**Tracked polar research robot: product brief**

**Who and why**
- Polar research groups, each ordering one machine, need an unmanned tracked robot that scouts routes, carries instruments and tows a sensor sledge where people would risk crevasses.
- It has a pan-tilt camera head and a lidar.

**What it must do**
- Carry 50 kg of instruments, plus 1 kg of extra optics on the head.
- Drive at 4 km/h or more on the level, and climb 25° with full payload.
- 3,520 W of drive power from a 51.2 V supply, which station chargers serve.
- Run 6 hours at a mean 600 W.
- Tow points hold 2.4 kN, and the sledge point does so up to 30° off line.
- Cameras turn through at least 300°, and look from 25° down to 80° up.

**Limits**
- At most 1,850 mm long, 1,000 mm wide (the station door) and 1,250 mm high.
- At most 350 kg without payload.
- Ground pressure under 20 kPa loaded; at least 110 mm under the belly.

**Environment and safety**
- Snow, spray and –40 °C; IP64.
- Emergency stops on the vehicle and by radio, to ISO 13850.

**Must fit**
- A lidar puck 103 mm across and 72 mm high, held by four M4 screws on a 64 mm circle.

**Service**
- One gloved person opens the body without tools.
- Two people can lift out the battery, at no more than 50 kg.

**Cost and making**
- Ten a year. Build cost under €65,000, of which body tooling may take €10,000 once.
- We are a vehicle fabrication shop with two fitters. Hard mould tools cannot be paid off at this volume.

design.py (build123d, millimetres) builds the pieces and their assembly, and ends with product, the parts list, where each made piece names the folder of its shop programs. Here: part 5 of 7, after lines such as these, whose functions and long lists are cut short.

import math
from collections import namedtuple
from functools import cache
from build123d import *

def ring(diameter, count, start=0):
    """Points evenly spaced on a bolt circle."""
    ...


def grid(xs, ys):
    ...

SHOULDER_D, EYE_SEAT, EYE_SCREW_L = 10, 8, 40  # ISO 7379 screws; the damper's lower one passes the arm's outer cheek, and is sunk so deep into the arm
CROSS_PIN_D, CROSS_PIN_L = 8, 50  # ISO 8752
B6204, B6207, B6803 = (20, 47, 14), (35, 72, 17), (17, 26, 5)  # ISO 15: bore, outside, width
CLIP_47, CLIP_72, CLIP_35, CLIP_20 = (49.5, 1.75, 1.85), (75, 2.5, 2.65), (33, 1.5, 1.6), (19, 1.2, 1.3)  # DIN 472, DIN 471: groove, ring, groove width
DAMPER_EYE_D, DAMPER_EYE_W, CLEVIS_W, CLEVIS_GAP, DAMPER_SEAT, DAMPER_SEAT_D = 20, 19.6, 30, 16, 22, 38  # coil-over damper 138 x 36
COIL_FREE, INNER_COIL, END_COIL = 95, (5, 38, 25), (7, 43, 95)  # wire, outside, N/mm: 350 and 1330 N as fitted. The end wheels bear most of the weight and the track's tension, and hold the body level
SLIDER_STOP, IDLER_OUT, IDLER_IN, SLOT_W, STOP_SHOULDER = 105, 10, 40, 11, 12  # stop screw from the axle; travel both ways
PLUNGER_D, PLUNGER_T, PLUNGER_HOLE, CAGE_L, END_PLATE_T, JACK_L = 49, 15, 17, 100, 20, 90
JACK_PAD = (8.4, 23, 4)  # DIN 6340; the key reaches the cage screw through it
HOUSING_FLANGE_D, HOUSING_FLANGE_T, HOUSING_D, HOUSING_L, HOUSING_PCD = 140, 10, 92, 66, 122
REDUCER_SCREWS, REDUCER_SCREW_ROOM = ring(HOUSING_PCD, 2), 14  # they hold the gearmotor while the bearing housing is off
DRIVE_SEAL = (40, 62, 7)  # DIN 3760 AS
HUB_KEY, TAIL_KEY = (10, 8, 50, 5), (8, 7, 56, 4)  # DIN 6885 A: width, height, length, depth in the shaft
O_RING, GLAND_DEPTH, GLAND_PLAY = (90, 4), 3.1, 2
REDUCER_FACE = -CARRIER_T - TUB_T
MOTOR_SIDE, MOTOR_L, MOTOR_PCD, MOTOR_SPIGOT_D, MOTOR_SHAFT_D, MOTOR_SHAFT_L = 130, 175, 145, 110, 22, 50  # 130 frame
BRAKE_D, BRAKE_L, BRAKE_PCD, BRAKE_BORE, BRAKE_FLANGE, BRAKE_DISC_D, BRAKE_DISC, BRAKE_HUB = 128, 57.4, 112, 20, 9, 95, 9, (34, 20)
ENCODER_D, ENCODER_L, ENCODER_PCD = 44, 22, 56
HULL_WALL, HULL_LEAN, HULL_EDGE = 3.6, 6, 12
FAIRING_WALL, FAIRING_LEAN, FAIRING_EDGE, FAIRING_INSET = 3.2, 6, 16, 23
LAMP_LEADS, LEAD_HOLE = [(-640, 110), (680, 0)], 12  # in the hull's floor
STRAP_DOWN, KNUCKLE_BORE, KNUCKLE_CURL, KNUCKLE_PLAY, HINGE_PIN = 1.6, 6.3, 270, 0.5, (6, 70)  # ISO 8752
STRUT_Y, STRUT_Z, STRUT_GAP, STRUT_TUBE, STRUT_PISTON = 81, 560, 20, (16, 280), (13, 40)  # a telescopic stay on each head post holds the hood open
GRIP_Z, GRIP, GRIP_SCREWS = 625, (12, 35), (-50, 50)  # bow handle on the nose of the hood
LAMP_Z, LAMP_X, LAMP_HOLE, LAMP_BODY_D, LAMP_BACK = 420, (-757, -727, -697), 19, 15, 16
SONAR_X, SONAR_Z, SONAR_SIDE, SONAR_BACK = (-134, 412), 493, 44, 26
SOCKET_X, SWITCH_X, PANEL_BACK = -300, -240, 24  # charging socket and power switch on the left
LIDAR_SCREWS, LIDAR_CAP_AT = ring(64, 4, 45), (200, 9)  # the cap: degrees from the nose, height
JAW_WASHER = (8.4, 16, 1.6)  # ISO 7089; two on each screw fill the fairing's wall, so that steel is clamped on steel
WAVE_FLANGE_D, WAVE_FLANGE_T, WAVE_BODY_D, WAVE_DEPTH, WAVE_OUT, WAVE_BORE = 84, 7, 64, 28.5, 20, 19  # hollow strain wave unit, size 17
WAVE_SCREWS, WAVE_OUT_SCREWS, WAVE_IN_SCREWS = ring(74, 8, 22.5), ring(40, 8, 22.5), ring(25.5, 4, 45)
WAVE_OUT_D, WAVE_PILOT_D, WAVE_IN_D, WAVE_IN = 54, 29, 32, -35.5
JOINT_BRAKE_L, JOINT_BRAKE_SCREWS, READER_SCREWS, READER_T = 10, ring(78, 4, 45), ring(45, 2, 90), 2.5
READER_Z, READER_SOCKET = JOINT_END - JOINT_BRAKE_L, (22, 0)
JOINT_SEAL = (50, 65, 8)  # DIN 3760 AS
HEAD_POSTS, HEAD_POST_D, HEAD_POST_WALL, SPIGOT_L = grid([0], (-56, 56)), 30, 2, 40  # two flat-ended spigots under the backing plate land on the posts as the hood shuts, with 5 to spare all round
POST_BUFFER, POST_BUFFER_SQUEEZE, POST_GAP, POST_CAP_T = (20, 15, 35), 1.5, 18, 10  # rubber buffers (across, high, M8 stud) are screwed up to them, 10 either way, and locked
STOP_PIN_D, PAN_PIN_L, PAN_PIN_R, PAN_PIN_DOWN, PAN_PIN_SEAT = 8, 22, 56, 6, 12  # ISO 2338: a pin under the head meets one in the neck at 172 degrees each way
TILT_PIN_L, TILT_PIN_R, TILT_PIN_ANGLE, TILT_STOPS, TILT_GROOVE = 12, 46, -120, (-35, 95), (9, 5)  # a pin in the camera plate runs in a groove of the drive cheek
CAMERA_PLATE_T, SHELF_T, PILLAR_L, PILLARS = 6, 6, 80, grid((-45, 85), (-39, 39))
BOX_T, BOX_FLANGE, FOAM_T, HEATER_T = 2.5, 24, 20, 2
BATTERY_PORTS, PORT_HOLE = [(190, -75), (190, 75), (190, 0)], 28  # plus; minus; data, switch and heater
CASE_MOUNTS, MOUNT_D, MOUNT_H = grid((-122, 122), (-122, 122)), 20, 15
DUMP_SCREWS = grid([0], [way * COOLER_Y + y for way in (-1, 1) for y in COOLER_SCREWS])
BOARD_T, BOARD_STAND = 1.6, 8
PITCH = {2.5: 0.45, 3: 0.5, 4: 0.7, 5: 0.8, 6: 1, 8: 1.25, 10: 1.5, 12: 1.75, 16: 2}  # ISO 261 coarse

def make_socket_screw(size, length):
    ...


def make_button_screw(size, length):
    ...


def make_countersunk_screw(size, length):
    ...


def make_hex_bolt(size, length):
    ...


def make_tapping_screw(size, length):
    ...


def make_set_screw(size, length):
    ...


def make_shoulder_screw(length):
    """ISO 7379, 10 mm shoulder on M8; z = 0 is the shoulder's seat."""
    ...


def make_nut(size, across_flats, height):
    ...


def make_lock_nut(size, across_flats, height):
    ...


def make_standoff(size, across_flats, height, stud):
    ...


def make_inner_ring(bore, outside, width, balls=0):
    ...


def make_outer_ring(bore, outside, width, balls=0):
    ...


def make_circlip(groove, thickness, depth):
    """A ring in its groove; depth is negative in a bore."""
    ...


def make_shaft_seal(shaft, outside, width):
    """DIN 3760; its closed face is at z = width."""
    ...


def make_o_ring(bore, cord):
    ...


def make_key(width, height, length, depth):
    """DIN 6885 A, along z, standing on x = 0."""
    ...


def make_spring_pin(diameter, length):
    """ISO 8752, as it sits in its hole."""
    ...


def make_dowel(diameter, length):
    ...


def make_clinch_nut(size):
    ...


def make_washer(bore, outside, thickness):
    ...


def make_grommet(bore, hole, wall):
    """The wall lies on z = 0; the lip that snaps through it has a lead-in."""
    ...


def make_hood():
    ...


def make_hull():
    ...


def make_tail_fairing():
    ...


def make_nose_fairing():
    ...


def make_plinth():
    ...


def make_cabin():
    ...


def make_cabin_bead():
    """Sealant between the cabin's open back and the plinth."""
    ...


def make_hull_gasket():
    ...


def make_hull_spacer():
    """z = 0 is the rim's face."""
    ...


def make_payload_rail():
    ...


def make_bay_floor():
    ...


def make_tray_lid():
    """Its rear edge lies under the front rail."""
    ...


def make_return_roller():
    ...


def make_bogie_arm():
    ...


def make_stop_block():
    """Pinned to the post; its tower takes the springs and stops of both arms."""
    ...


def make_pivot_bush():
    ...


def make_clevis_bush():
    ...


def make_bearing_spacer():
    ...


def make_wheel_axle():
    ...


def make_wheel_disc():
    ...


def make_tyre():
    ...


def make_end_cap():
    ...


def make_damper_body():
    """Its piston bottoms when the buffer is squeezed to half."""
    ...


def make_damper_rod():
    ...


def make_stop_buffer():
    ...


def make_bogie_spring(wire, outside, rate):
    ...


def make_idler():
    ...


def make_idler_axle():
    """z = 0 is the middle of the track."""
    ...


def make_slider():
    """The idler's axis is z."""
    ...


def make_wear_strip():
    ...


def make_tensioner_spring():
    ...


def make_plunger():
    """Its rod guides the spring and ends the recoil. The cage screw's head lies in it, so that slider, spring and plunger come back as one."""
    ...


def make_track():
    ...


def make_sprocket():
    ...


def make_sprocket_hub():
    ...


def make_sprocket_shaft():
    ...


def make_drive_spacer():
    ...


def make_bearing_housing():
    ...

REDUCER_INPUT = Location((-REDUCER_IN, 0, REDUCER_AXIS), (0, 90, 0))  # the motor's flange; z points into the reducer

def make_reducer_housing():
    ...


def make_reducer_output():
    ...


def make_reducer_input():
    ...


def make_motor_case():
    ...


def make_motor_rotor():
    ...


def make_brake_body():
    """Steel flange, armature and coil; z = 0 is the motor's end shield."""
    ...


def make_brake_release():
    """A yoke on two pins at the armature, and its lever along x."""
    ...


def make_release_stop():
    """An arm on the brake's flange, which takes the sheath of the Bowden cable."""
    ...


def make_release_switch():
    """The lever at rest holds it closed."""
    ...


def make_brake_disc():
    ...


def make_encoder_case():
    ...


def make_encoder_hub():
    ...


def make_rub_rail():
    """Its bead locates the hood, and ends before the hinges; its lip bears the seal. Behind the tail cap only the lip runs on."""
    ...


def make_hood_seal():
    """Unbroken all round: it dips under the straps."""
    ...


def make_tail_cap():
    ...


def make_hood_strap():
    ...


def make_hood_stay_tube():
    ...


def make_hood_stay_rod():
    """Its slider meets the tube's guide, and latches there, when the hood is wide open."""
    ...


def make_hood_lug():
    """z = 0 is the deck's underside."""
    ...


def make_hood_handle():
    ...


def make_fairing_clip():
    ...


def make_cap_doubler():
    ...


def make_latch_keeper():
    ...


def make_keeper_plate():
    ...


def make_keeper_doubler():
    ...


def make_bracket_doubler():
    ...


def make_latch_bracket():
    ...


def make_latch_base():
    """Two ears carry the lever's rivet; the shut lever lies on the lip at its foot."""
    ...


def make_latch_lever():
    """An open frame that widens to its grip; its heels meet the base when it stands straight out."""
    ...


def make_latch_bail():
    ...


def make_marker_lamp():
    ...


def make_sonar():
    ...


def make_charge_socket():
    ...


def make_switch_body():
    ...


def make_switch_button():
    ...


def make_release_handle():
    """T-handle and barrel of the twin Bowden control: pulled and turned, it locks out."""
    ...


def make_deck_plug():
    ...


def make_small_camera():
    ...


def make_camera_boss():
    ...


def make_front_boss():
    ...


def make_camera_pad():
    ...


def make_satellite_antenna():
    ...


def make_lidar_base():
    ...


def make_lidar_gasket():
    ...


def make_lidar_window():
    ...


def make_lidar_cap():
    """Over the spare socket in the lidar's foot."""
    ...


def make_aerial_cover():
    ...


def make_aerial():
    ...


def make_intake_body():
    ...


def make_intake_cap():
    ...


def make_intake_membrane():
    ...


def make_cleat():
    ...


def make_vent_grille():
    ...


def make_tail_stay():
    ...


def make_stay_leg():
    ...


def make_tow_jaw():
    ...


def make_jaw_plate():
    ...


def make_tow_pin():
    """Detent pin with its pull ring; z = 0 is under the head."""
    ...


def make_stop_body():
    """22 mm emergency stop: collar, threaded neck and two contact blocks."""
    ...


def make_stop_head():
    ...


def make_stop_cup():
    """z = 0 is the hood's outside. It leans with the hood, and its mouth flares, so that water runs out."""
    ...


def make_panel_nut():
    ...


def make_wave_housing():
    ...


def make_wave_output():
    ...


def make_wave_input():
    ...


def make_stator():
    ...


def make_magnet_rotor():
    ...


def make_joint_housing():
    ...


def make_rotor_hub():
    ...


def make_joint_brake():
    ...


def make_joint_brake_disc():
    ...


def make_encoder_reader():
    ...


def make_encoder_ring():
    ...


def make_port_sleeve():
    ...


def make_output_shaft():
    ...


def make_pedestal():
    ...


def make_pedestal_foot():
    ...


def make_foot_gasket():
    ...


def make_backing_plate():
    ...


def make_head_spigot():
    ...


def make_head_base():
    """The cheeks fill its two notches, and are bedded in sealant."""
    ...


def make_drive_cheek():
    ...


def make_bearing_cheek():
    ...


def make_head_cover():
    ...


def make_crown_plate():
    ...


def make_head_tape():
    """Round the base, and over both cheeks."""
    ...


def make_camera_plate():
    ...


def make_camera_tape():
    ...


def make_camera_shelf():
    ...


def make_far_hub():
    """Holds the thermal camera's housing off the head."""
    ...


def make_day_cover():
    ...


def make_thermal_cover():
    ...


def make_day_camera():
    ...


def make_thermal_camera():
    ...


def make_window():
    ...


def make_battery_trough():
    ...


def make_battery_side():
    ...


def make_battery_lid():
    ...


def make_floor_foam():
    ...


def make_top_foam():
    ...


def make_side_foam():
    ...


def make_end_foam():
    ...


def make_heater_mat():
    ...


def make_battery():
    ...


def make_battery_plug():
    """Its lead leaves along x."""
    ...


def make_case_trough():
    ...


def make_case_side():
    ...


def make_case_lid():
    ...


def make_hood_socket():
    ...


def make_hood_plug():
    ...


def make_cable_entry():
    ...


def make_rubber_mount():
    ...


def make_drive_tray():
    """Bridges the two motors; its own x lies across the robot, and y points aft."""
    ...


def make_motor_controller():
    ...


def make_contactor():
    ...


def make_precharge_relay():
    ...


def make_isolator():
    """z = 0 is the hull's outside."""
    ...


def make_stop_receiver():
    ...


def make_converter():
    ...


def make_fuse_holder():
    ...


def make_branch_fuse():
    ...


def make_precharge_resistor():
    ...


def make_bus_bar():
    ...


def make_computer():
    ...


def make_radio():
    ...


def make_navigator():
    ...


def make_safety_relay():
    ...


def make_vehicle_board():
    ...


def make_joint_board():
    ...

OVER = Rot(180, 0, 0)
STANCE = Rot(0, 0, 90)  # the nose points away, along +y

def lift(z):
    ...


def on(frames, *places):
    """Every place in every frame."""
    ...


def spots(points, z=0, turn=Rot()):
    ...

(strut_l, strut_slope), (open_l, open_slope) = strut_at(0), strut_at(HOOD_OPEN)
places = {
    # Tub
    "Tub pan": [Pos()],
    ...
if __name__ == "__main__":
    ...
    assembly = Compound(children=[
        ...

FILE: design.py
        *[STANCE * at * make_return_roller() for at in places["Return roller"]],  # Return roller
        *[STANCE * at * make_circlip(*CLIP_20[:2], 2.6) for at in places["Roller circlip"]],  # Roller circlip
        # Bogies
        *[STANCE * at * make_bogie_arm() for at in places["Bogie arm"]],  # Bogie arm
        *[STANCE * at * make_pivot_bush() for at in places["Pivot bush"]],  # Pivot bush
        *[STANCE * at * make_stop_block() for at in places["Stop block"]],  # Stop block
        *[STANCE * at * make_spring_pin(CROSS_PIN_D, CROSS_PIN_L) for at in places["Cross pin"]],  # Cross pin
        *[STANCE * at * make_stop_buffer() for at in places["Stop buffer"]],  # Stop buffer
        *[STANCE * at * make_damper_body() for at in places["Damper body"]],  # Damper body
        *[STANCE * at * make_damper_rod() for at in places["Damper rod"]],  # Damper rod
        *[STANCE * at * make_bogie_spring(*INNER_COIL) for at in places["Bogie spring"]],  # Bogie spring
        *[STANCE * at * make_stop_buffer() for at in places["End stop buffer"]],  # End stop buffer
        *[STANCE * at * make_damper_body() for at in places["End damper body"]],  # End damper body
        *[STANCE * at * make_damper_rod() for at in places["End damper rod"]],  # End damper rod
        *[STANCE * at * make_bogie_spring(*END_COIL) for at in places["End bogie spring"]],  # End bogie spring
        *[STANCE * at * make_shoulder_screw(EYE_SCREW_L) for at in places["Damper screw"]],  # Damper screw
        *[STANCE * at * make_clevis_bush() for at in places["Clevis bush"]],  # Clevis bush
        *[STANCE * at * make_shoulder_screw(CLEVIS_W) for at in places["Clevis screw"]],  # Clevis screw
        *[STANCE * at * make_lock_nut(8, 13, 6.8) for at in places["Clevis nut"]],  # Clevis nut
        *[STANCE * at * make_inner_ring(*B6204, 5) for at in places["Hub bearing inner ring"]],  # Hub bearing inner ring
        *[STANCE * at * make_outer_ring(*B6204, 5) for at in places["Hub bearing outer ring"]],  # Hub bearing outer ring
        *[STANCE * at * make_bearing_spacer() for at in places["Bearing spacer"]],  # Bearing spacer
        *[STANCE * at * make_circlip(*CLIP_47[:2], -4.4) for at in places["Hub circlip"]],  # Hub circlip
        *[STANCE * at * make_wheel_axle() for at in places["Wheel axle"]],  # Wheel axle
        *[STANCE * at * make_wheel_disc() for at in places["Wheel disc"]],  # Wheel disc
        *[STANCE * at * make_tyre() for at in places["Tyre"]],  # Tyre
        *[STANCE * at * make_end_cap() for at in places["End cap"]],  # End cap
        *[STANCE * at * make_socket_screw(10, 25) for at in places["Cap screw"]],  # Cap screw
        # Idlers and tensioners
        *[STANCE * at * make_idler() for at in places["Idler"]],  # Idler
        *[STANCE * at * make_idler_axle() for at in places["Idler axle"]],  # Idler axle
        *[STANCE * at * make_slider() for at in places["Slider"]],  # Slider
        *[STANCE * at * make_wear_strip() for at in places["Wear strip"]],  # Wear strip
        *[STANCE * at * make_shoulder_screw(STOP_SHOULDER) for at in places["Slider screw"]],  # Slider screw
        *[STANCE * at * make_tensioner_spring() for at in places["Tensioner spring"]],  # Tensioner spring
        *[STANCE * at * make_plunger() for at in places["Plunger"]],  # Plunger
        *[STANCE * at * make_shoulder_screw(CAGE_L) for at in places["Cage screw"]],  # Cage screw
        *[STANCE * at * make_washer(*JACK_PAD) for at in places["Jack pad"]],  # Jack pad
        *[STANCE * at * make_hex_bolt(16, JACK_L) for at in places["Jack screw"]],  # Jack screw
        *[STANCE * at * make_nut(16, 24, 8) for at in places["Jack nut"]],  # Jack nut
        # Track drives
        *[STANCE * at * make_track() for at in places["Track"]],  # Track
        *[STANCE * at * make_sprocket() for at in places["Sprocket"]],  # Sprocket
        *[STANCE * at * make_sprocket_hub() for at in places["Sprocket hub"]],  # Sprocket hub
        *[STANCE * at * make_socket_screw(8, 30) for at in places["Sprocket screw"]],  # Sprocket screw
        *[STANCE * at * make_sprocket_shaft() for at in places["Sprocket shaft"]],  # Sprocket shaft
        *[STANCE * at * make_key(*HUB_KEY) for at in places["Hub key"]],  # Hub key
        *[STANCE * at * make_key(*TAIL_KEY) for at in places["Tail key"]],  # Tail key
        *[STANCE * at * make_bearing_housing() for at in places["Bearing housing"]],  # Bearing housing
        *[STANCE * at * make_inner_ring(*B6207, 8) for at in places["Drive bearing inner ring"]],  # Drive bearing inner ring
        *[STANCE * at * make_outer_ring(*B6207, 8) for at in places["Drive bearing outer ring"]],  # Drive bearing outer ring
        *[STANCE * at * make_drive_spacer() for at in places["Drive spacer"]],  # Drive spacer
        *[STANCE * at * make_circlip(*CLIP_72[:2], -6.4) for at in places["Housing circlip"]],  # Housing circlip

        *[STANCE * at * make_circlip(*CLIP_35[:2], 3.9) for at in places["Shaft circlip"]],  # Shaft circlip
        *[STANCE * at * make_shaft_seal(*DRIVE_SEAL) for at in places["Drive seal"]],  # Drive seal
        *[STANCE * at * make_o_ring(*O_RING) for at in places["Housing O-ring"]],  # Housing O-ring
        *[STANCE * at * make_socket_screw(10, 35) for at in places["Housing screw"]],  # Housing screw
        *[STANCE * at * make_reducer_housing() for at in places["Reducer housing"]],  # Reducer housing
        *[STANCE * at * make_reducer_output() for at in places["Reducer output"]],  # Reducer output
        *[STANCE * at * make_reducer_input() for at in places["Reducer input"]],  # Reducer input
        *[STANCE * at * make_socket_screw(8, 25) for at in places["Reducer screw"]],  # Reducer screw
        *[STANCE * at * make_motor_case() for at in places["Motor case"]],  # Motor case
        *[STANCE * at * make_motor_rotor() for at in places["Motor rotor"]],  # Motor rotor
        *[STANCE * at * make_socket_screw(8, 25) for at in places["Motor screw"]],  # Motor screw
        *[STANCE * at * make_brake_body() for at in places["Brake body"]],  # Brake body
        *[STANCE * at * make_brake_release() for at in places["Brake release"]],  # Brake release
        *[STANCE * at * make_release_stop() for at in places["Release stop"]],  # Release stop
        *[STANCE * at * make_release_switch() for at in places["Release switch"]],  # Release switch
        *[STANCE * at * make_brake_disc() for at in places["Brake disc"]],  # Brake disc
        *[STANCE * at * make_socket_screw(6, 70) for at in places["Brake screw"]],  # Brake screw
        *[STANCE * at * make_encoder_case() for at in places["Encoder case"]],  # Encoder case
        *[STANCE * at * make_encoder_hub() for at in places["Encoder hub"]],  # Encoder hub
        *[STANCE * at * make_socket_screw(3, 8) for at in places["Encoder screw"]],  # Encoder screw
        # Battery box
        *[STANCE * at * make_battery_trough() for at in places["Battery trough"]],  # Battery trough
        *[STANCE * at * make_battery_side() for at in places["Battery side"]],  # Battery side
        *[STANCE * at * make_socket_screw(6, 12) for at in places["Box screw"]],  # Box screw
        *[STANCE * at * make_floor_foam() for at in places["Floor foam"]],  # Floor foam
        *[STANCE * at * make_side_foam() for at in places["Side foam"]],  # Side foam
        *[STANCE * at * make_end_foam() for at in places["End foam"]],  # End foam
        *[STANCE * at * make_top_foam() for at in places["Top foam"]],  # Top foam
        *[STANCE * at * make_heater_mat() for at in places["Heater mat"]],  # Heater mat
        *[STANCE * at * make_battery() for at in places["Battery"]],  # Battery
        *[STANCE * at * make_battery_lid() for at in places["Battery lid"]],  # Battery lid
        *[STANCE * at * make_grommet(18, PORT_HOLE, BOX_T) for at in places["Grommet"]],  # Grommet
        *[STANCE * at * make_battery_plug() for at in places["Battery plug"]],  # Battery plug
        *[STANCE * at * make_socket_screw(4, 8) for at in places["Lid screw"]],  # Lid screw
        *[STANCE * at * make_fuse_holder() for at in places["Main fuse"]],  # Main fuse
        *[STANCE * at * make_bus_bar() for at in places["Bus bar"]],  # Bus bar
        *[STANCE * at * make_socket_screw(4, 10) for at in places["Terminal screw"]],  # Terminal screw
        # Drive tray
        *[STANCE * at * make_drive_tray() for at in places["Drive tray"]],  # Drive tray
        *[STANCE * at * make_socket_screw(6, 12) for at in places["Tray screw"]],  # Tray screw
        *[STANCE * at * make_motor_controller() for at in places["Motor controller"]],  # Motor controller
        *[STANCE * at * make_contactor() for at in places["Contactor"]],  # Contactor
        *[STANCE * at * make_converter() for at in places["Converter 24 V"]],  # Converter 24 V
        *[STANCE * at * make_converter() for at in places["Converter 12 V"]],  # Converter 12 V
        *[STANCE * at * make_branch_fuse() for at in places["Charge fuse"]],  # Charge fuse
        *[STANCE * at * make_branch_fuse() for at in places["Converter fuse"]],  # Converter fuse
        *[STANCE * at * make_branch_fuse() for at in places["Drive fuse"]],  # Drive fuse
        *[STANCE * at * make_precharge_relay() for at in places["Precharge relay"]],  # Precharge relay
        *[STANCE * at * make_precharge_resistor() for at in places["Precharge resistor"]],  # Precharge resistor
        *[STANCE * at * make_socket_screw(5, 10) for at in places["Unit screw"]],  # Unit screw
        # Electronics box
        *[STANCE * at * make_rubber_mount() for at in places["Rubber mount"]],  # Rubber mount
        *[STANCE * at * make_lock_nut(6, 10, 5.2) for at in places["Mount nut"]],  # Mount nut
        *[STANCE * at * make_case_trough() for at in places["Case trough"]],  # Case trough
        *[STANCE * at * make_case_side() for at in places["Case side"]],  # Case side
        *[STANCE * at * make_case_lid() for at in places["Case lid"]],  # Case lid
        *[STANCE * at * make_socket_screw(6, 8) for at in places["Mount screw"]],  # Mount screw
        *[STANCE * at * make_cable_entry() for at in places["Cable entry"]],  # Cable entry
        *[STANCE * at * make_button_screw(4, 10) for at in places["Entry screw"]],  # Entry screw
        *[STANCE * at * make_charge_socket() for at in places["Payload socket"]],  # Payload socket
        *[STANCE * at * make_hood_socket() for at in places["Hood socket"]],  # Hood socket
        *[STANCE * at * make_hood_plug() for at in places["Hood plug"]],  # Hood plug
        *[STANCE * at * make_socket_screw(4, 10) for at in places["Socket screw"]],  # Socket screw
        *[STANCE * at * make_computer() for at in places["Computer"]],  # Computer
        *[STANCE * at * make_radio() for at in places["Radio"]],  # Radio
        *[STANCE * at * make_navigator() for at in places["Navigator"]],  # Navigator
        *[STANCE * at * make_safety_relay() for at in places["Safety relay"]],  # Safety relay
        *[STANCE * at * make_socket_screw(4, 10) for at in places["Case screw"]],  # Case screw
        *[STANCE * at * make_vehicle_board() for at in places["Vehicle board"]],  # Vehicle board
        *[STANCE * at * make_joint_board() for at in places["Joint board"]],  # Joint board
        *[STANCE * at * make_standoff(3, 5.5, BOARD_STAND, 6) for at in places["Standoff"]],  # Standoff
        *[STANCE * at * make_socket_screw(3, 6) for at in places["Board screw"]],  # Board screw
        # Nuts in sheet
        *[STANCE * at * make_clinch_nut(3) for at in places["Clinch nut M3"]],  # Clinch nut M3
        *[STANCE * at * make_clinch_nut(4) for at in places["Clinch nut M4"]],  # Clinch nut M4
        *[STANCE * at * make_clinch_nut(5) for at in places["Clinch nut M5"]],  # Clinch nut M5
        *[STANCE * at * make_clinch_nut(6) for at in places["Clinch nut M6"]],  # Clinch nut M6
        # Hull
        *[STANCE * at * make_hull_gasket() for at in places["Hull gasket"]],  # Hull gasket
        *[STANCE * at * make_hull_spacer() for at in places["Hull spacer"]],  # Hull spacer
        *[STANCE * at * make_hull() for at in places["Hull"]],  # Hull
        *[STANCE * at * make_button_screw(6, 16) for at in places["Hull screw"]],  # Hull screw
        *[STANCE * at * make_bay_floor() for at in places["Bay floor"]],  # Bay floor
        *[STANCE * at * make_tray_lid() for at in places["Tray lid"]],  # Tray lid
        *[STANCE * at * make_socket_screw(6, 20) for at in places["Tray lid screw"]],  # Tray lid screw
        *[STANCE * at * make_payload_rail() for at in places["Payload rail"]],  # Payload rail
        *[STANCE * at * make_socket_screw(6, 30) for at in places["Rail screw"]],  # Rail screw
        *[STANCE * at * make_tail_fairing() for at in places["Tail fairing"]],  # Tail fairing
        *[STANCE * at * make_fairing_clip() for at in places["Fairing clip"]],  # Fairing clip
        *[STANCE * at * make_button_screw(5, 12) for at in places["Clip screw"]],  # Clip screw
        *[STANCE * at * make_nose_fairing() for at in places["Nose fairing"]],  # Nose fairing
        *[STANCE * at * make_rub_rail() for at in places["Rub rail"]],  # Rub rail
        *[STANCE * at * make_hood_seal() for at in places["Hood seal"]],  # Hood seal
        *[STANCE * at * make_grommet(3.8, LEAD_HOLE, HULL_WALL) for at in places["Lead grommet"]],  # Lead grommet
        *[STANCE * at * make_tail_cap() for at in places["Tail cap"]],  # Tail cap
        *[STANCE * at * make_cap_doubler() for at in places["Cap doubler"]],  # Cap doubler
        *[STANCE * at * make_spring_pin(*HINGE_PIN) for at in places["Hinge pin"]],  # Hinge pin
        *[STANCE * at * make_hood_strap() for at in places["Hood strap"]],  # Hood strap
        *[STANCE * at * make_tapping_screw(4.8, 19) for at in places["Tail cap screw"]],  # Tail cap screw
        *[STANCE * at * make_button_screw(5, 10) for at in places["Hood screw"]],  # Hood screw
        *[STANCE * at * make_hood_stay_tube() for at in places["Hood stay tube"]],  # Hood stay tube
        *[STANCE * at * make_hood_stay_rod() for at in places["Hood stay rod"]],  # Hood stay rod
        *[STANCE * at * make_shoulder_screw(HEAD_POST_D + STRUT_GAP) for at in places["Post screw"]],  # Post screw
        *[STANCE * at * make_lock_nut(8, 13, 6.8) for at in places["Post nut"]],  # Post nut
        *[STANCE * at * make_hood_lug() for at in places["Hood lug"]],  # Hood lug
        *[STANCE * at * make_shoulder_screw(STRUT_GAP) for at in places["Lug pivot screw"]],  # Lug pivot screw
        *[STANCE * at * make_button_screw(5, 12) for at in places["Lug screw"]],  # Lug screw
        *[STANCE * at * make_button_screw(5, 10) for at in places["Jig screw"]],  # Jig screw
        *[STANCE * at * make_lock_nut(5, 8, 4.7) for at in places["Jig nut"]],  # Jig nut
        *[STANCE * at * make_latch_bracket() for at in places["Latch bracket"]],  # Latch bracket
        *[STANCE * at * make_bracket_doubler() for at in places["Bracket doubler"]],  # Bracket doubler
        *[STANCE * at * make_button_screw(5, 16) for at in places["Bracket screw"]],  # Bracket screw
        *[STANCE * at * make_latch_base() for at in places["Latch base"]],  # Latch base
        *[STANCE * at * make_latch_lever() for at in places["Latch lever"]],  # Latch lever
        *[STANCE * at * make_latch_bail() for at in places["Latch bail"]],  # Latch bail
        *[STANCE * at * make_button_screw(5, 10) for at in places["Latch screw"]],  # Latch screw
        *[STANCE * at * make_marker_lamp() for at in places["Marker lamp"]],  # Marker lamp
        *[STANCE * at * make_grommet(LAMP_BODY_D, LAMP_HOLE, FAIRING_WALL) for at in places["Lamp grommet"]],  # Lamp grommet
        *[STANCE * at * make_sonar() for at in places["Sonar"]],  # Sonar
        *[STANCE * at * make_charge_socket() for at in places["Charge socket"]],  # Charge socket
        *[STANCE * at * make_switch_body() for at in places["Power switch body"]],  # Power switch body
        *[STANCE * at * make_switch_button() for at in places["Power switch button"]],  # Power switch button
        *[STANCE * at * make_release_handle() for at in places["Release handle"]],  # Release handle
        *[STANCE * at * make_isolator() for at in places["Isolator"]],  # Isolator
        *[STANCE * at * make_button_screw(5, 16) for at in places["Isolator screw"]],  # Isolator screw
        *[STANCE * at * make_lock_nut(5, 8, 4.7) for at in places["Isolator nut"]],  # Isolator nut
        *[STANCE * at * make_panel_nut() for at in places["Panel nut"]],  # Panel nut
        *[STANCE * at * make_vent_grille() for at in places["Vent grille"]],  # Vent grille
        *[STANCE * at * make_tail_stay() for at in places["Tail stay"]],  # Tail stay
        *[STANCE * at * make_stay_leg() for at in places["Stay leg"]],  # Stay leg
        *[STANCE * at * make_button_screw(8, 20) for at in places["Stay screw"]],  # Stay screw
        *[STANCE * at * make_socket_screw(8, 150) for at in places["Stay foot screw"]],  # Stay foot screw
        *[STANCE * at * make_tow_jaw() for at in places["Tow jaw"]],  # Tow jaw
        *[STANCE * at * make_jaw_plate() for at in places["Jaw plate"]],  # Jaw plate
        *[STANCE * at * make_washer(*JAW_WASHER) for at in places["Jaw washer"]],  # Jaw washer
        *[STANCE * at * make_socket_screw(8, 20) for at in places["Jaw screw"]],  # Jaw screw
        *[STANCE * at * make_tow_pin() for at in places["Tow pin"]],  # Tow pin
        # Hood
        *[STANCE * at * make_hood() for at in places["Hood"]],  # Hood
        *[STANCE * at * make_plinth() for at in places["Plinth"]],  # Plinth
        *[STANCE * at * make_cabin() for at in places["Cabin"]],  # Cabin
        *[STANCE * at * make_cabin_bead() for at in places["Cabin bead"]],  # Cabin bead
        *[STANCE * at * make_hood_handle() for at in places["Hood handle"]],  # Hood handle
        *[STANCE * at * make_button_screw(6, 12) for at in places["Handle screw"]],  # Handle screw
        *[STANCE * at * make_deck_plug() for at in places["Deck plug"]],  # Deck plug
        *[STANCE * at * make_latch_keeper() for at in places["Latch keeper"]],  # Latch keeper
        *[STANCE * at * make_keeper_plate() for at in places["Keeper plate"]],  # Keeper plate
        *[STANCE * at * make_keeper_doubler() for at in places["Keeper doubler"]],  # Keeper doubler
        *[STANCE * at * make_button_screw(5, 20) for at in places["Keeper screw"]],  # Keeper screw
        *[STANCE * at * make_button_screw(5, 20) for at in places["Keeper plate screw"]],  # Keeper plate screw
        *[STANCE * at * make_lock_nut(5, 8, 4.7) for at in places["Keeper plate nut"]],  # Keeper plate nut
        *[STANCE * at * make_cleat() for at in places["Harness cleat"]],  # Harness cleat
        *[STANCE * at * make_camera_boss() for at in places["Camera boss"]],  # Camera boss
        *[STANCE * at * make_front_boss() for at in places["Front boss"]],  # Front boss
        *[STANCE * at * make_camera_pad() for at in places["Camera pad"]],  # Camera pad
        *[STANCE * at * make_small_camera() for at in places["Small camera"]],  # Small camera
        *[STANCE * at * make_tapping_screw(2.9, 9.5) for at in places["Small camera screw"]],  # Small camera screw
        *[STANCE * at * make_socket_screw(3, 16) for at in places["Tail eye screw"]],  # Tail eye screw
        *[STANCE * at * make_lock_nut(3, 5.5, 3.1) for at in places["Tail eye nut"]],  # Tail eye nut
        *[STANCE * at * make_stop_body() for at in places["Stop button body"]],  # Stop button body
        *[STANCE * at * make_stop_head() for at in places["Stop button head"]],  # Stop button head
        *[STANCE * at * make_stop_cup() for at in places["Stop cup"]],  # Stop cup
        *[STANCE * at * make_stop_receiver() for at in places["Stop receiver"]],  # Stop receiver
        *[STANCE * at * make_satellite_antenna() for at in places["Satellite antenna"]],  # Satellite antenna
        *[STANCE * at * make_lidar_gasket() for at in places["Lidar gasket"]],  # Lidar gasket
        *[STANCE * at * make_lidar_base() for at in places["Lidar base"]],  # Lidar base
        *[STANCE * at * make_lidar_window() for at in places["Lidar window"]],  # Lidar window
        *[STANCE * at * make_lidar_cap() for at in places["Lidar cap"]],  # Lidar cap
        *[STANCE * at * make_button_screw(4, 10) for at in places["Lidar screw"]],  # Lidar screw
        *[STANCE * at * make_aerial() for at in places["Aerial"]],  # Aerial
        *[STANCE * at * make_aerial_cover() for at in places["Aerial cover"]],  # Aerial cover
        *[STANCE * at * make_tapping_screw(4.2, 13) for at in places["Aerial screw"]],  # Aerial screw
        *[STANCE * at * make_intake_body() for at in places["Intake body"]],  # Intake body
        *[STANCE * at * make_intake_cap() for at in places["Intake cap"]],  # Intake cap
        *[STANCE * at * make_tapping_screw(4.2, 13) for at in places["Intake screw"]],  # Intake screw
        *[STANCE * at * make_intake_membrane() for at in places["Intake membrane"]],  # Intake membrane
        # Servo joints: pan, then tilt
        *[STANCE * at * make_wave_housing() for at in places["Wave housing"]],  # Wave housing
        *[STANCE * at * make_wave_output() for at in places["Wave output"]],  # Wave output
        *[STANCE * at * make_wave_input() for at in places["Wave input"]],  # Wave input
        *[STANCE * at * make_joint_housing() for at in places["Joint housing"]],  # Joint housing
        *[STANCE * at * make_socket_screw(3, 25) for at in places["Joint screw"]],  # Joint screw
        *[STANCE * at * make_stator() for at in places["Stator"]],  # Stator
        *[STANCE * at * make_magnet_rotor() for at in places["Magnet rotor"]],  # Magnet rotor
        *[STANCE * at * make_rotor_hub() for at in places["Rotor hub"]],  # Rotor hub
        *[STANCE * at * make_socket_screw(3, 8) for at in places["Rotor screw"]],  # Rotor screw
        *[STANCE * at * make_joint_brake() for at in places["Joint brake"]],  # Joint brake
        *[STANCE * at * make_joint_brake_disc() for at in places["Joint brake disc"]],  # Joint brake disc
        *[STANCE * at * make_socket_screw(3, 16) for at in places["Joint brake screw"]],  # Joint brake screw
        *[STANCE * at * make_encoder_reader() for at in places["Encoder reader"]],  # Encoder reader
        *[STANCE * at * make_socket_screw(2.5, 6) for at in places["Reader screw"]],  # Reader screw
        *[STANCE * at * make_encoder_ring() for at in places["Encoder ring"]],  # Encoder ring
        *[STANCE * at * make_output_shaft() for at in places["Output shaft"]],  # Output shaft
        *[STANCE * at * make_port_sleeve() for at in places["Port sleeve"]],  # Port sleeve
        *[STANCE * at * make_shaft_seal(*JOINT_SEAL) for at in places["Joint seal"]],  # Joint seal
        # Pedestal and head
        *[STANCE * at * make_foot_gasket() for at in places["Foot gasket"]],  # Foot gasket
        *[STANCE * at * make_pedestal_foot() for at in places["Pedestal foot"]],  # Pedestal foot
        *[STANCE * at * make_pedestal() for at in places["Pedestal"]],  # Pedestal
        *[STANCE * at * make_countersunk_screw(5, 16) for at in places["Pedestal screw"]],  # Pedestal screw
        *[STANCE * at * make_backing_plate() for at in places["Backing plate"]],  # Backing plate
        *[STANCE * at * make_head_spigot() for at in places["Head spigot"]],  # Head spigot
        *[STANCE * at * make_countersunk_screw(6, 20) for at in places["Spigot screw"]],  # Spigot screw
        *[STANCE * at * make_socket_screw(6, 20) for at in places["Foot screw"]],  # Foot screw
        *[STANCE * at * make_head_base() for at in places["Head base"]],  # Head base
        *[STANCE * at * make_socket_screw(3, 25) for at in places["Base screw"]],  # Base screw
        *[STANCE * at * make_dowel(STOP_PIN_D, PAN_PIN_L) for at in places["Pan stop pin"]],  # Pan stop pin
        *[STANCE * at * make_drive_cheek() for at in places["Drive cheek"]],  # Drive cheek
        *[STANCE * at * make_bearing_cheek() for at in places["Bearing cheek"]],  # Bearing cheek
        *[STANCE * at * make_socket_screw(5, 25) for at in places["Drive cheek screw"]],  # Drive cheek screw
        *[STANCE * at * make_socket_screw(5, 12) for at in places["Bearing cheek screw"]],  # Bearing cheek screw
        *[STANCE * at * make_inner_ring(*B6803, 1.8) for at in places["Tilt bearing inner ring"]],  # Tilt bearing inner ring
        *[STANCE * at * make_outer_ring(*B6803, 1.8) for at in places["Tilt bearing outer ring"]],  # Tilt bearing outer ring
        *[STANCE * at * make_head_cover() for at in places["Head cover"]],  # Head cover
        *[STANCE * at * make_head_tape() for at in places["Head tape"]],  # Head tape
        *[STANCE * at * make_button_screw(4, 10) for at in places["Head cover screw"]],  # Head cover screw
        *[STANCE * at * make_crown_plate() for at in places["Crown plate"]],  # Crown plate
        *[STANCE * at * make_tapping_screw(2.9, 9.5) for at in places["Crown screw"]],  # Crown screw
        # Camera housings: day on the right, thermal on the left
        *[STANCE * at * make_camera_plate() for at in places["Camera plate"]],  # Camera plate
        *[STANCE * at * make_socket_screw(3, 20) for at in places["Plate screw"]],  # Plate screw
        *[STANCE * at * make_dowel(STOP_PIN_D, TILT_PIN_L) for at in places["Tilt stop pin"]],  # Tilt stop pin
        *[STANCE * at * make_far_hub() for at in places["Far hub"]],  # Far hub
        *[STANCE * at * make_socket_screw(3, 12) for at in places["Far hub screw"]],  # Far hub screw
        *[STANCE * at * make_set_screw(4, 10) for at in places["Set screw"]],  # Set screw
        *[STANCE * at * make_standoff(4, 7, PILLAR_L, 6) for at in places["Pillar"]],  # Pillar
        *[STANCE * at * make_camera_shelf() for at in places["Camera shelf"]],  # Camera shelf
        *[STANCE * at * make_socket_screw(4, 12) for at in places["Shelf screw"]],  # Shelf screw
        *[STANCE * at * make_day_camera() for at in places["Day camera"]],  # Day camera
        *[STANCE * at * make_thermal_camera() for at in places["Thermal camera"]],  # Thermal camera
        *[STANCE * at * make_socket_screw(4, 12) for at in places["Camera screw"]],  # Camera screw
        *[STANCE * at * make_day_cover() for at in places["Day cover"]],  # Day cover
        *[STANCE * at * make_thermal_cover() for at in places["Thermal cover"]],  # Thermal cover
        *[STANCE * at * make_camera_tape() for at in places["Camera tape"]],  # Camera tape
        *[STANCE * at * make_socket_screw(4, 10) for at in places["Camera cover screw"]],  # Camera cover screw
        *[STANCE * at * make_socket_screw(4, 20) for at in places["Optics screw"]],  # Optics screw
        *[STANCE * at * make_window() for at in places["Day window"]],  # Day window
        *[STANCE * at * make_window() for at in places["Thermal window"]],  # Thermal window
    ])

    STEEL, STAINLESS, ALUMINIUM, SHEET, NYLON = "mild steel S235", "stainless steel 304", "aluminium 6061-T6", "aluminium 5052-H32", "PA12"
    ORANGE, GREY, BLACK, BLACK_ANODISED, BLACK_PLASTIC, FOAM = "#e8621a paint", "#76909b paint", "#1c1d20 paint", "#222326 anodised", "#1c1d20 plastic", "#8d9094 rubber"
    GERMANIUM = "glass"
    MOTOR = "brushless servo motor 48 V 1760 W 3000 rpm, 5.6 N m, 130 frame"
    REDUCER = "right-angle planetary reducer 20:1, 130 frame, hollow output 30"
    BRAKE = "spring-applied brake set to 7 N m, 24 V 30 W, bore 20, 128 x 57.4, with flange, and self-resetting hand release with cable stop and monitoring switch"
    ENCODER = "hollow shaft encoder 5 V, 2500 lines, bore 10, with clamp ring"
    DAMPER, END_DAMPER = [f"coil-over damper 138 x 36, clevis and bushed eye, with polyurethane bump stop and spring of {rate} N/mm, free length {COIL_FREE}" for *_, rate in (INNER_COIL, END_COIL)]
    HOOD_STAY = f"self-locking telescopic lid stay with release catch, {strut_l:.0f} to {open_l:.0f} between eyes, 1 kN"
    WAVE = "strain wave reducer, hollow shaft unit size 17, 100:1, gap seals on the input, low-temperature grease"
    JOINT_BRAKE = "spring-applied hollow brake 0.6 N m, 24 V"
    LATCH = "over-centre toggle latch with bail, 2 kN"
    STOP_BUTTON = "mushroom emergency stop switch 22 mm, twist release, 2 NC of 10 A with positive opening"
    JOINT_MOTOR = "frameless brushless motor 70 x 10, bore 40, 24 V 1.2 A, 0.34 N m, with Hall sensors"
    LIDAR = "lidar puck 16 lines, Ethernet, PoE 8 W"
    DRIVE_BEARING = "deep groove ball bearing 6207-2RS C4, 35 x 72 x 17, low-temperature grease"
    HUB_BEARING = "deep groove ball bearing 6204-2RS C3, 20 x 47 x 14, lip seals on both sides, low-temperature grease"
    TILT_BEARING = "deep groove ball bearing 6803-2RS, 17 x 26 x 5, lip seals on both sides, low-temperature grease"
    HOOD_CONNECTOR = "modular connector pair with locking lever: power, Ethernet, USB and coaxial inserts"
    LAMP = "LED marker lamp 24 V 1 W in its rubber grommet, for a 19 mm hole"
    POWER_SWITCH = "latching push switch 22 mm, IP67, with gasket"
    TAPE = "closed-cell EPDM sponge tape 2 mm, self-adhesive"

    def made(folder, material, finish, **more):
        return {"folder": folder, "material": material, "finish": finish, **more}

    def bought(name, material, grams, finish, **more):
        return {"bought": name, "material": material, "grams": grams, "finish": finish, **more}

    def point(frame, x=0, y=0, z=0):
        return [round(value, 3) for value in (frame * Pos(x, y, z)).position]

    def heading(frame, x=0, y=0, z=1):
        return [round(value, 4) for value in (frame * Pos(x, y, z)).position - frame.position]

    def stood(vector):
        """A point or a direction of the robot's own frame, as it stands on the floor."""
        return [round(value, 4) + 0 for value in (STANCE * Pos(*vector)).position]

    def taps(size, mouths, depth, pitch=None, male=False):
        return [{"male": male, "d": size, "pitch": pitch or PITCH[size], "from": point(mouth), "to": point(mouth, z=-depth)} for mouth in mouths]

    def studs(size, roots, length, pitch=None):
        return taps(size, roots, length, pitch, True)

    def circlip(name, grams):
        return bought(name, "spring steel", grams, "blackened steel")

    def shoulder_screw(length, grams):
        return bought(f"shoulder screw 10 x {length}, M8, ISO 7379, 12.9", "alloy steel 42CrMo4", grams, "blackened steel", threads=studs(8, [Pos()], 13))

    def sealing_screw(size, length, grams, head="socket cap"):
        return bought(f"self-sealing {head} screw M{size} x {length}, O-ring under the head", STAINLESS, grams, "stainless steel", threads=studs(size, [Pos()], length))

    def standoff(size, across_flats, height, material, grams):
        name = f"male-female hexagon standoff M{size} x {height} + 6, {across_flats} across flats"
        return bought(name, material, grams, material.split()[0], threads=studs(size, [Pos()], 6) + taps(size, [lift(height)], min(height - 1, 10)))

    pieces = {
        # Tub
        "Tub pan": made("tub_pan", STEEL, BLACK),
        "Tub wall": made("tub_wall", STEEL, BLACK),
        "Tub rim": made("tub_rim", STEEL, BLACK),
        "Bearer": made("bearer", STEEL, BLACK),
        "Stay pad": made("stay_pad", STEEL, BLACK),
        "Tail rib": made("tail_rib", STEEL, BLACK),
        "Head post": made("head_post", STEEL, BLACK),
        "Post cap": made("post_cap", STEEL, BLACK),
        "Post buffer": bought("silicone rubber buffer 20 x 15 with stud M8 x 35", "silicone", 20, "black rubber", threads=studs(8, [Pos()], POST_BUFFER[2])),
        "Buffer nut": {"bought": "ISO4035 M8"},
        "Tow beam": made("tow_beam", STEEL, BLACK),
        "Tow plate": made("tow_plate", STEEL, BLACK),
        "Stay hanger": made("stay_hanger", STEEL, BLACK),
        "Drain screw": sealing_screw(6, 8, 3, "button head"),
        "Breather": bought("membrane vent with adhesive flange, for a 12.5 mm hole", "PA6", 3, "black plastic"),
        "Tail pod": made("tail_pod", NYLON, BLACK),
        "Pod screw": {"bought": "TAPPING 4.2x13"},
        "Brake resistor": bought("aluminium-housed brake resistor 2.7 ohm, 500 W on a heat sink, with thermal switch", ALUMINIUM, 1050, "aluminium", threads=taps(5, spots(DUMP_SCREWS, 0, OVER), 11)),
        "Heat sink": made("heat_sink", "aluminium 6063-T6", BLACK_ANODISED),
        "Resistor screw": sealing_screw(5, 20, 4),
        # Side carriers
        "Carrier": made("carrier", STAINLESS, BLACK),
        "Bogie post": made("bogie_post", STAINLESS, BLACK),
        "Roller stub": made("roller_stub", STAINLESS, BLACK),
        "Tensioner tube": made("tensioner_tube", STAINLESS, BLACK),
        "Tube end": made("tube_end", STAINLESS, BLACK, threads=taps(16, [lift(END_PLATE_T)], END_PLATE_T)),
        "Carrier screw": {"bought": "ISO4762 M8x12"},
        "Return roller": made("return_roller", "acetal (POM)", "black plastic"),
        "Roller circlip": circlip("shaft circlip DIN 471 20 x 1.2", 1.3),
        # Bogies
        "Bogie arm": made("bogie_arm", ALUMINIUM, BLACK_ANODISED),
        "Pivot bush": bought("flanged polymer plain bearing bush 30 x 34 x 16", "acetal (POM)", 5, "dark grey plastic"),
        "Stop block": made("stop_block", ALUMINIUM, BLACK_ANODISED),
        "Cross pin": bought("slotted spring pin ISO 8752 8 x 50, heavy duty", "spring steel", 12, "blackened steel"),
        "Stop buffer": bought(DAMPER, "TPU", 10, "black rubber"),
        "Damper body": bought(DAMPER, ALUMINIUM, 110, BLACK_ANODISED),
        "Damper rod": bought(DAMPER, "steel C45", 120, "blackened steel"),
        "Bogie spring": bought(DAMPER, "spring steel", 135, BLACK),
        "End stop buffer": bought(END_DAMPER, "TPU", 10, "black rubber"),
        "End damper body": bought(END_DAMPER, ALUMINIUM, 110, BLACK_ANODISED),
        "End damper rod": bought(END_DAMPER, "steel C45", 120, "blackened steel"),
        "End bogie spring": bought(END_DAMPER, "spring steel", 255, BLACK),
        "Damper screw": shoulder_screw(EYE_SCREW_L, 38),
        "Clevis bush": bought("PTFE-lined wrapped plain bearing bush 10 x 12 x 15", STAINLESS, 4, "steel"),
        "Clevis screw": shoulder_screw(CLEVIS_W, 32),
        "Clevis nut": {"bought": "ISO7040 M8"},
        "Hub bearing inner ring": bought(HUB_BEARING, "bearing steel 100Cr6", 42, "steel"),
        "Hub bearing outer ring": bought(HUB_BEARING, "bearing steel 100Cr6", 66, "steel"),
        "Bearing spacer": made("bearing_spacer", STAINLESS, "stainless steel"),
        "Hub circlip": circlip("bore circlip DIN 472 47 x 1.75", 7.5),
        "Wheel axle": made("wheel_axle", STAINLESS, "stainless steel"),
        "Wheel disc": made("wheel_disc", ALUMINIUM, "#d5d8da paint"),
        "Tyre": made("tyre", "rubber NR", "black rubber"),
        "End cap": made("end_cap", ALUMINIUM, BLACK_ANODISED),
        "Cap screw": {"bought": "ISO4762 M10x25"},
        # Idlers and tensioners
        "Idler": made("idler", ALUMINIUM, BLACK_ANODISED),
        "Idler axle": made("idler_axle", "stainless steel 420", "stainless steel"),
        "Slider": made("slider", ALUMINIUM, BLACK_ANODISED),
        "Wear strip": made("wear_strip", "acetal (POM)", "black plastic"),
        "Slider screw": shoulder_screw(STOP_SHOULDER, 21),
        "Tensioner spring": made("tensioner_spring", "spring steel", BLACK),
        "Plunger": made("plunger", ALUMINIUM, BLACK_ANODISED),
        "Cage screw": shoulder_screw(CAGE_L, 75),
        "Jack pad": bought("hardened washer DIN 6340 8.4 x 23 x 4", "steel C45", 11, "blackened steel"),
        "Jack screw": {"bought": "ISO4017 M16x90"},
        "Jack nut": {"bought": "ISO4035 M16"},
        # Track drives
        "Track": bought("rubber track belt 180 x 60 x 37 links, steel corded", "rubber NR", 16000, "black rubber"),
        "Sprocket": made("sprocket", "alloy steel 42CrMo4", BLACK),
        "Sprocket hub": made("sprocket_hub", "steel C45", BLACK),
        "Sprocket screw": {"bought": "ISO4762 M8x30"},
        "Sprocket shaft": made("sprocket_shaft", "stainless steel 420", "stainless steel"),
        "Hub key": bought("parallel key DIN 6885 A 10 x 8 x 50", "steel C45", 30, "steel"),
        "Tail key": bought("parallel key DIN 6885 A 8 x 7 x 56", "steel C45", 24, "steel"),
        "Bearing housing": made("bearing_housing", ALUMINIUM, BLACK_ANODISED),
        "Drive bearing inner ring": bought(DRIVE_BEARING, "bearing steel 100Cr6", 110, "steel"),
        "Drive bearing outer ring": bought(DRIVE_BEARING, "bearing steel 100Cr6", 180, "steel"),
        "Drive spacer": made("drive_spacer", STAINLESS, "stainless steel"),
        "Housing circlip": circlip("bore circlip DIN 472 72 x 2.5", 19),
        "Shaft circlip": circlip("shaft circlip DIN 471 35 x 1.5", 4),
        "Drive seal": bought("rotary shaft seal 40 x 62 x 7, type AS, nbr", "rubber NBR", 20, "black rubber"),
        "Housing O-ring": {"bought": "ORING 90x4"},
        "Housing screw": {"bought": "ISO4762 M10x35"},
        "Reducer housing": bought(REDUCER, ALUMINIUM, 8200, "dark grey paint", threads=taps(10, spots(ring(HOUSING_PCD, 4, 45), REDUCER_FACE), 18) + taps(8, spots(REDUCER_SCREWS, REDUCER_FACE) + on([REDUCER_INPUT], *spots(ring(MOTOR_PCD, 4, 45), 0, OVER)), 18)),
        "Reducer output": bought(REDUCER, "steel C45", 1900, "steel"),
        "Reducer input": bought(REDUCER, "steel C45", 400, "steel"),
        "Reducer screw": sealing_screw(8, 25, 15),
        "Motor case": bought(MOTOR, ALUMINIUM, 5200, BLACK, threads=taps(6, spots(ring(BRAKE_PCD, 3, 90), -MOTOR_L, OVER), 15)),
        "Motor rotor": bought(MOTOR, "steel C45", 2300, "steel"),
        "Motor screw": {"bought": "ISO4762 M8x25"},
        "Brake body": bought(BRAKE, STEEL, 3170, "zinc steel", threads=taps(3, spots(ring(ENCODER_PCD, 2), BRAKE_L), 8)),
        "Brake release": bought(BRAKE, STEEL, 90, "zinc steel"),
        "Release stop": bought(BRAKE, STEEL, 40, "zinc steel"),
        "Release switch": bought(BRAKE, "PA6", 8, "black plastic"),
        "Brake disc": bought(BRAKE, STEEL, 255, "steel"),
        "Brake screw": {"bought": "ISO4762 M6x70"},
        "Encoder case": bought(ENCODER, ALUMINIUM, 80, "aluminium"),
        "Encoder hub": bought(ENCODER, STAINLESS, 22, "steel"),
        "Encoder screw": {"bought": "ISO4762 M3x8"},
        # Battery box
        "Battery trough": made("battery_trough", SHEET, "aluminium"),
        "Battery side": made("battery_side", SHEET, "aluminium"),
        "Box screw": {"bought": "ISO4762 M6x12"},
        "Floor foam": made("floor_foam", "foam", FOAM),
        "Side foam": made("side_foam", "foam", FOAM),
        "End foam": made("end_foam", "foam", FOAM),
        "Top foam": made("top_foam", "foam", FOAM),
        "Heater mat": bought("silicone heating mat 48 V 120 W with thermostat and thermal fuse", "silicone", 380, "#b5442c rubber"),
        "Battery": bought("LiFePO4 battery pack 51.2 V 100 Ah, 200 A, with protection BMS, thermistor, sunk handles and plug-in poles", "ABS", 42000, "#2c4f86 plastic"),
        "Battery lid": made("battery_lid", SHEET, "aluminium"),
        "Grommet": bought("rubber grommet 18 x 28", "rubber EPDM", 5, "black rubber"),
        "Battery plug": bought("touch-proof single-pole battery plug 200 A, right angle, keyed, self-locking", "PA6", 70, "black plastic"),
        "Lid screw": {"bought": "ISO4762 M4x8"},
        "Main fuse": bought("fuse holder with fuse 200 A 80 V", "PA6", 150, "black plastic"),
        "Bus bar": bought("bus bar terminal 250 A, 4 studs M8", "PA6", 170, "black plastic"),
        "Terminal screw": {"bought": "ISO4762 M4x10"},
        # Drive tray
        "Drive tray": made("drive_tray", SHEET, "aluminium"),
        "Tray screw": {"bought": "ISO4762 M6x12"},
        "Motor controller": bought("brushless servo motor controller 48 V (20 to 80 V), 60 A, 120 A peak, CAN, with brake chopper and safe torque off", ALUMINIUM, 1900, BLACK_ANODISED),
        "Contactor": bought("DC contactor 250 A 80 V, coil 24 V 3 W, with mirror contact", "PA6", 430, "black plastic"),
        "Converter 24 V": bought("DC-DC converter 48 V (36 to 75 V) to 24 V 15 A, fused", ALUMINIUM, 480, "aluminium"),
        "Converter 12 V": bought("DC-DC converter 48 V (36 to 75 V) to 12 V 15 A, fused", ALUMINIUM, 480, "aluminium"),
        "Charge fuse": bought("fuse holder with fuse 30 A 80 V", "PA6", 50, "black plastic"),
        "Converter fuse": bought("fuse holder with fuse 15 A 80 V", "PA6", 50, "black plastic"),
        "Drive fuse": bought("fuse holder with fuse 80 A 80 V", "PA6", 60, "black plastic"),
        "Precharge relay": bought("DC relay 20 A 80 V, normally open, coil 24 V 2 W", "PA6", 70, "black plastic"),
        "Precharge resistor": bought("aluminium-housed resistor 68 ohm 50 W", ALUMINIUM, 45, "#b08d3c anodised"),
        "Unit screw": {"bought": "ISO4762 M5x10"},
        # Electronics box
        "Rubber mount": bought("rubber vibration mount 20 x 15, M6 male-female", "rubber NR", 14, "black rubber", threads=studs(6, [Pos()], 10) + taps(6, [lift(MOUNT_H)], 7)),
        "Mount nut": {"bought": "ISO7040 M6"},
        "Case trough": made("case_trough", SHEET, "aluminium"),
        "Case side": made("case_side", SHEET, "aluminium"),
        "Case lid": made("case_lid", SHEET, "aluminium"),
        "Mount screw": {"bought": "ISO4762 M6x8"},
        "Cable entry": bought("split cable entry frame with 13 rubber grips", "PA6", 45, "black plastic"),
        "Entry screw": {"bought": "ISO7380 M4x10"},
        "Payload socket": bought("Ethernet panel socket with cap, PoE 25 W, M22 neck with gasket", "PA6", 35, "black plastic", threads=studs(22, [Pos()], PANEL_BACK, 1.5)),

        "Hood socket": bought(HOOD_CONNECTOR, ALUMINIUM, 190, "#8d9094 paint"),
        "Hood plug": bought(HOOD_CONNECTOR, ALUMINIUM, 240, "#8d9094 paint"),
        "Socket screw": {"bought": "ISO4762 M4x10"},
        "Computer": bought("fanless embedded computer 12 V 40 W, five PoE Ethernet ports (60 W), USB, CAN", ALUMINIUM, 1100, BLACK_ANODISED),
        "Radio": bought("data radio, PoE 8 W", ALUMINIUM, 150, "aluminium"),
        "Navigator": bought("satellite receiver with inertial sensor, USB 5 V 1.5 W", ALUMINIUM, 95, "#b3261e paint"),
        "Safety relay": bought("two-channel safety relay 24 V 3 W with cross-fault and contactor monitoring; one contact opens at once, three of 8 A after 1.5 s", "PA6", 240, "yellow plastic"),
        "Case screw": {"bought": "ISO4762 M4x10"},
        "Vehicle board": made("vehicle_board", "FR4", "green plastic"),
        "Joint board": made("joint_board", "FR4", "green plastic"),
        "Standoff": standoff(3, 5.5, BOARD_STAND, "brass C360", 2),
        "Board screw": {"bought": "ISO4762 M3x6"},
        # Nuts in sheet
        "Clinch nut M3": {"bought": "CLINCH M3"},
        "Clinch nut M4": {"bought": "CLINCH M4"},
        "Clinch nut M5": {"bought": "CLINCH M5"},
        "Clinch nut M6": {"bought": "CLINCH M6"},
        # Hull
        "Hull gasket": made("hull_gasket", "foam", "black rubber"),
        "Hull spacer": made("hull_spacer", STAINLESS, "stainless steel"),
        "Hull": made("hull", "ASA", BLACK_PLASTIC),
        "Hull screw": {"bought": "ISO7380 M6x16"},
        "Bay floor": made("bay_floor", SHEET, "aluminium"),
        "Tray lid": made("tray_lid", SHEET, "aluminium"),
        "Tray lid screw": {"bought": "ISO4762 M6x20"},
        "Payload rail": made("payload_rail", ALUMINIUM, "aluminium"),
        "Rail screw": {"bought": "ISO4762 M6x30"},
        "Tail fairing": made("tail_fairing", "ASA", BLACK_PLASTIC),
        "Fairing clip": made("fairing_clip", SHEET, "aluminium"),
        "Clip screw": sealing_screw(5, 12, 2.5, "button head"),
        "Nose fairing": made("nose_fairing", "ASA", BLACK_PLASTIC),
        "Rub rail": bought("rubber rub rail profile 36 x 24, cut to length", "rubber EPDM", 2900, "black rubber"),
        "Hood seal": bought("closed-cell EPDM sponge seal strip 10 x 6, self-adhesive, cut to length", "foam", 35, "black rubber"),
        "Lead grommet": bought("sealing grommet for a 4 mm cable and a 12 mm hole", "rubber EPDM", 1.5, "black rubber"),
        "Tail cap": made("tail_cap", NYLON, GREY),
        "Cap doubler": made("cap_doubler", SHEET, "aluminium"),
        "Hinge pin": bought("slotted spring pin ISO 8752 6 x 70, stainless", "stainless spring steel 301", 10, "stainless steel"),
        "Hood strap": made("hood_strap", "galvanised steel DX51D", GREY),
        "Tail cap screw": {"bought": "TAPPING 4.8x19"},
        "Hood screw": {**sealing_screw(5, 10, 2.2, "button head"), "finish": ORANGE},
        "Hood stay tube": bought(HOOD_STAY, STAINLESS, 220, "stainless steel"),
        "Hood stay rod": bought(HOOD_STAY, STAINLESS, 200, "stainless steel"),
        "Post screw": shoulder_screw(HEAD_POST_D + STRUT_GAP, 44),
        "Post nut": {"bought": "ISO7040 M8"},
        "Hood lug": made("hood_lug", ALUMINIUM, "aluminium"),
        "Lug pivot screw": shoulder_screw(STRUT_GAP, 26),
        "Lug screw": {"bought": "ISO7380 M5x12"},
        "Jig screw": {**sealing_screw(5, 10, 2.2, "button head"), "finish": ORANGE},
        "Jig nut": {"bought": "ISO7040 M5"},
        "Latch bracket": made("latch_bracket", ALUMINIUM, BLACK_ANODISED),
        "Bracket doubler": made("bracket_doubler", SHEET, "aluminium"),
        "Bracket screw": {"bought": "ISO7380 M5x16"},
        "Latch base": bought(LATCH, STAINLESS, 45, "blackened steel"),
        "Latch lever": bought(LATCH, STAINLESS, 70, "#7a2418 paint"),
        "Latch bail": bought(LATCH, STAINLESS, 23, "blackened steel"),
        "Latch screw": {"bought": "ISO7380 M5x10"},
        "Marker lamp": bought(LAMP, "PC", 10, "#dfe3e6 plastic"),
        "Lamp grommet": bought(LAMP, "rubber EPDM", 2, "black rubber"),
        "Sonar": bought("ultrasonic range sensor 24 V 0.5 W, CAN, M22 neck with gasket", "ABS", 30, "black plastic", threads=studs(22, [Pos()], SONAR_BACK, 1.5)),
        "Charge socket": bought("charging socket 60 V 25 A with cap, M22 neck with gasket", "PA6", 45, "black plastic", threads=studs(22, [Pos()], PANEL_BACK, 1.5)),
        "Power switch body": bought(POWER_SWITCH, STAINLESS, 28, "blackened steel", threads=studs(22, [Pos()], PANEL_BACK, 1.5)),
        "Power switch button": bought(POWER_SWITCH, STAINLESS, 6, "blackened steel"),
        "Release handle": bought("twin Bowden pull control with T-handle, turn to lock, M22 neck with gasket", STAINLESS, 190, "#b3261e paint", threads=studs(22, [Pos()], PANEL_BACK, 1.5)),
        "Isolator": bought("battery isolator switch 250 A 60 V, flange mounting, IP67", "PA6", 300, "#b3261e plastic"),
        "Isolator screw": sealing_screw(5, 16, 3, "button head"),
        "Isolator nut": {"bought": "ISO7040 M5"},
        "Panel nut": bought("ring nut M22 x 1.5", "PA6", 3, "black plastic", threads=taps(22, [Pos()], 6, 1.5)),
        "Vent grille": made("vent_grille", NYLON, BLACK),
        "Tail stay": made("tail_stay", "structural steel S355", BLACK),
        "Stay leg": made("stay_leg", "structural steel S355", BLACK),
        "Stay screw": sealing_screw(8, 20, 11, "button head"),
        "Stay foot screw": {"bought": "ISO4762 M8x150"},
        "Tow jaw": made("tow_jaw", "structural steel S355", BLACK),
        "Jaw plate": bought("engraved plate 60 x 40 x 1.5: tow on level ground only, 1 kN at most, with a weak link in the rope that parts at 1.5 kN", STAINLESS, 28, "stainless steel"),
        "Jaw washer": {"bought": "ISO7089 M8"},
        "Jaw screw": {"bought": "ISO4762 M8x20"},
        "Tow pin": bought("ball detent pin 16 x 60 with pull ring", STAINLESS, 165, "blackened steel"),
        # Hood
        "Hood": made("hood", "ASA", ORANGE),
        "Plinth": made("plinth", "ASA", GREY),
        "Cabin": made("cabin", "ASA", GREY),
        "Cabin bead": bought("bead of polyurethane sealant", "TPU", 4, GREY),
        "Hood handle": bought("bow handle 100 x 35, tapped M6", ALUMINIUM, 45, BLACK_ANODISED, threads=taps(6, spots(grid(GRIP_SCREWS, [0]), 0, OVER), 12)),
        "Handle screw": sealing_screw(6, 12, 3.7, "button head"),
        "Deck plug": bought("domed blanking plug for a 20 mm hole", "ABS", 6, ORANGE),
        "Latch keeper": made("latch_keeper", ALUMINIUM, ORANGE),
        "Keeper plate": made("keeper_plate", SHEET, ORANGE),
        "Keeper doubler": made("keeper_doubler", SHEET, "aluminium"),
        "Keeper screw": {"bought": "ISO7380 M5x20"},
        "Keeper plate screw": {"bought": "ISO7380 M5x20"},
        "Keeper plate nut": {"bought": "ISO7040 M5"},
        "Harness cleat": bought("cable cleat 30 mm with bonding foot", "PA6", 20, "black plastic"),
        "Camera boss": made("camera_boss", NYLON, GREY),
        "Front boss": made("front_boss", NYLON, GREY),
        "Camera pad": made("camera_pad", NYLON, ORANGE),
        "Small camera": bought("flange camera 5 V 1 W, USB, IP67", ALUMINIUM, 40, "#4a4f54 paint"),
        "Small camera screw": {"bought": "TAPPING 2.9x9.5"},
        "Tail eye screw": sealing_screw(3, 16, 1.2),
        "Tail eye nut": {"bought": "ISO10511 M3"},
        "Stop button body": bought(STOP_BUTTON, "PA6", 45, "yellow plastic", threads=studs(22, [Pos()], 13, 1.5)),
        "Stop button head": bought(STOP_BUTTON, "PA6", 15, "red plastic"),
        "Stop cup": made("stop_cup", NYLON, "#e8c21a paint"),
        "Stop receiver": bought("radio emergency stop receiver 24 V 2 W, two safety relays of 8 A, built-in aerial, bonding foot", "ABS", 160, "yellow plastic"),
        "Satellite antenna": bought("satellite antenna puck, adhesive foot", "ABS", 75, "#24282c plastic"),
        "Lidar gasket": made("lidar_gasket", "rubber EPDM", "black rubber"),
        "Lidar base": bought(LIDAR, ALUMINIUM, 770, "#b9c2c7 paint", threads=taps(4, spots(LIDAR_SCREWS, 0, OVER), 9)),
        "Lidar window": bought(LIDAR, "PC", 60, "#12405e plastic"),
        "Lidar cap": bought(LIDAR, "PA6", 1, "black plastic"),
        "Lidar screw": {"bought": "ISO7380 M4x10"},
        "Aerial": bought("radio blade antenna, adhesive foot", "ABS", 20, "black plastic"),
        "Aerial cover": made("aerial_cover", NYLON, ORANGE),
        "Aerial screw": {"bought": "TAPPING 4.2x13"},
        "Intake body": made("intake_body", NYLON, ORANGE),
        "Intake cap": made("intake_cap", NYLON, ORANGE),
        "Intake screw": {"bought": "TAPPING 4.2x13"},
        "Intake membrane": bought("adhesive vent patch 27 mm, waterproof membrane on polyester", "PET", 0.5, "white plastic"),
        # Servo joints: pan, then tilt
        "Wave housing": bought(WAVE, "steel C45", 680, "steel"),
        "Wave output": bought(WAVE, "steel C45", 200, "steel", threads=taps(3, spots(WAVE_OUT_SCREWS, WAVE_OUT), 7)),
        "Wave input": bought(WAVE, "steel C45", 120, "steel", threads=taps(3, spots(WAVE_IN_SCREWS, WAVE_IN, OVER), 5)),
        "Joint housing": made("joint_housing", ALUMINIUM, "aluminium"),
        "Joint screw": sealing_screw(3, 25, 1.6),
        "Stator": bought(JOINT_MOTOR, "electrical steel M270-35A", 192, "copper"),
        "Magnet rotor": bought(JOINT_MOTOR, "steel C45", 72, "steel"),
        "Rotor hub": made("rotor_hub", STAINLESS, "stainless steel"),
        "Rotor screw": {"bought": "ISO4762 M3x8"},
        "Joint brake": bought(JOINT_BRAKE, STEEL, 230, "zinc steel", threads=taps(2.5, spots(READER_SCREWS, READER_Z, OVER), 4.5)),
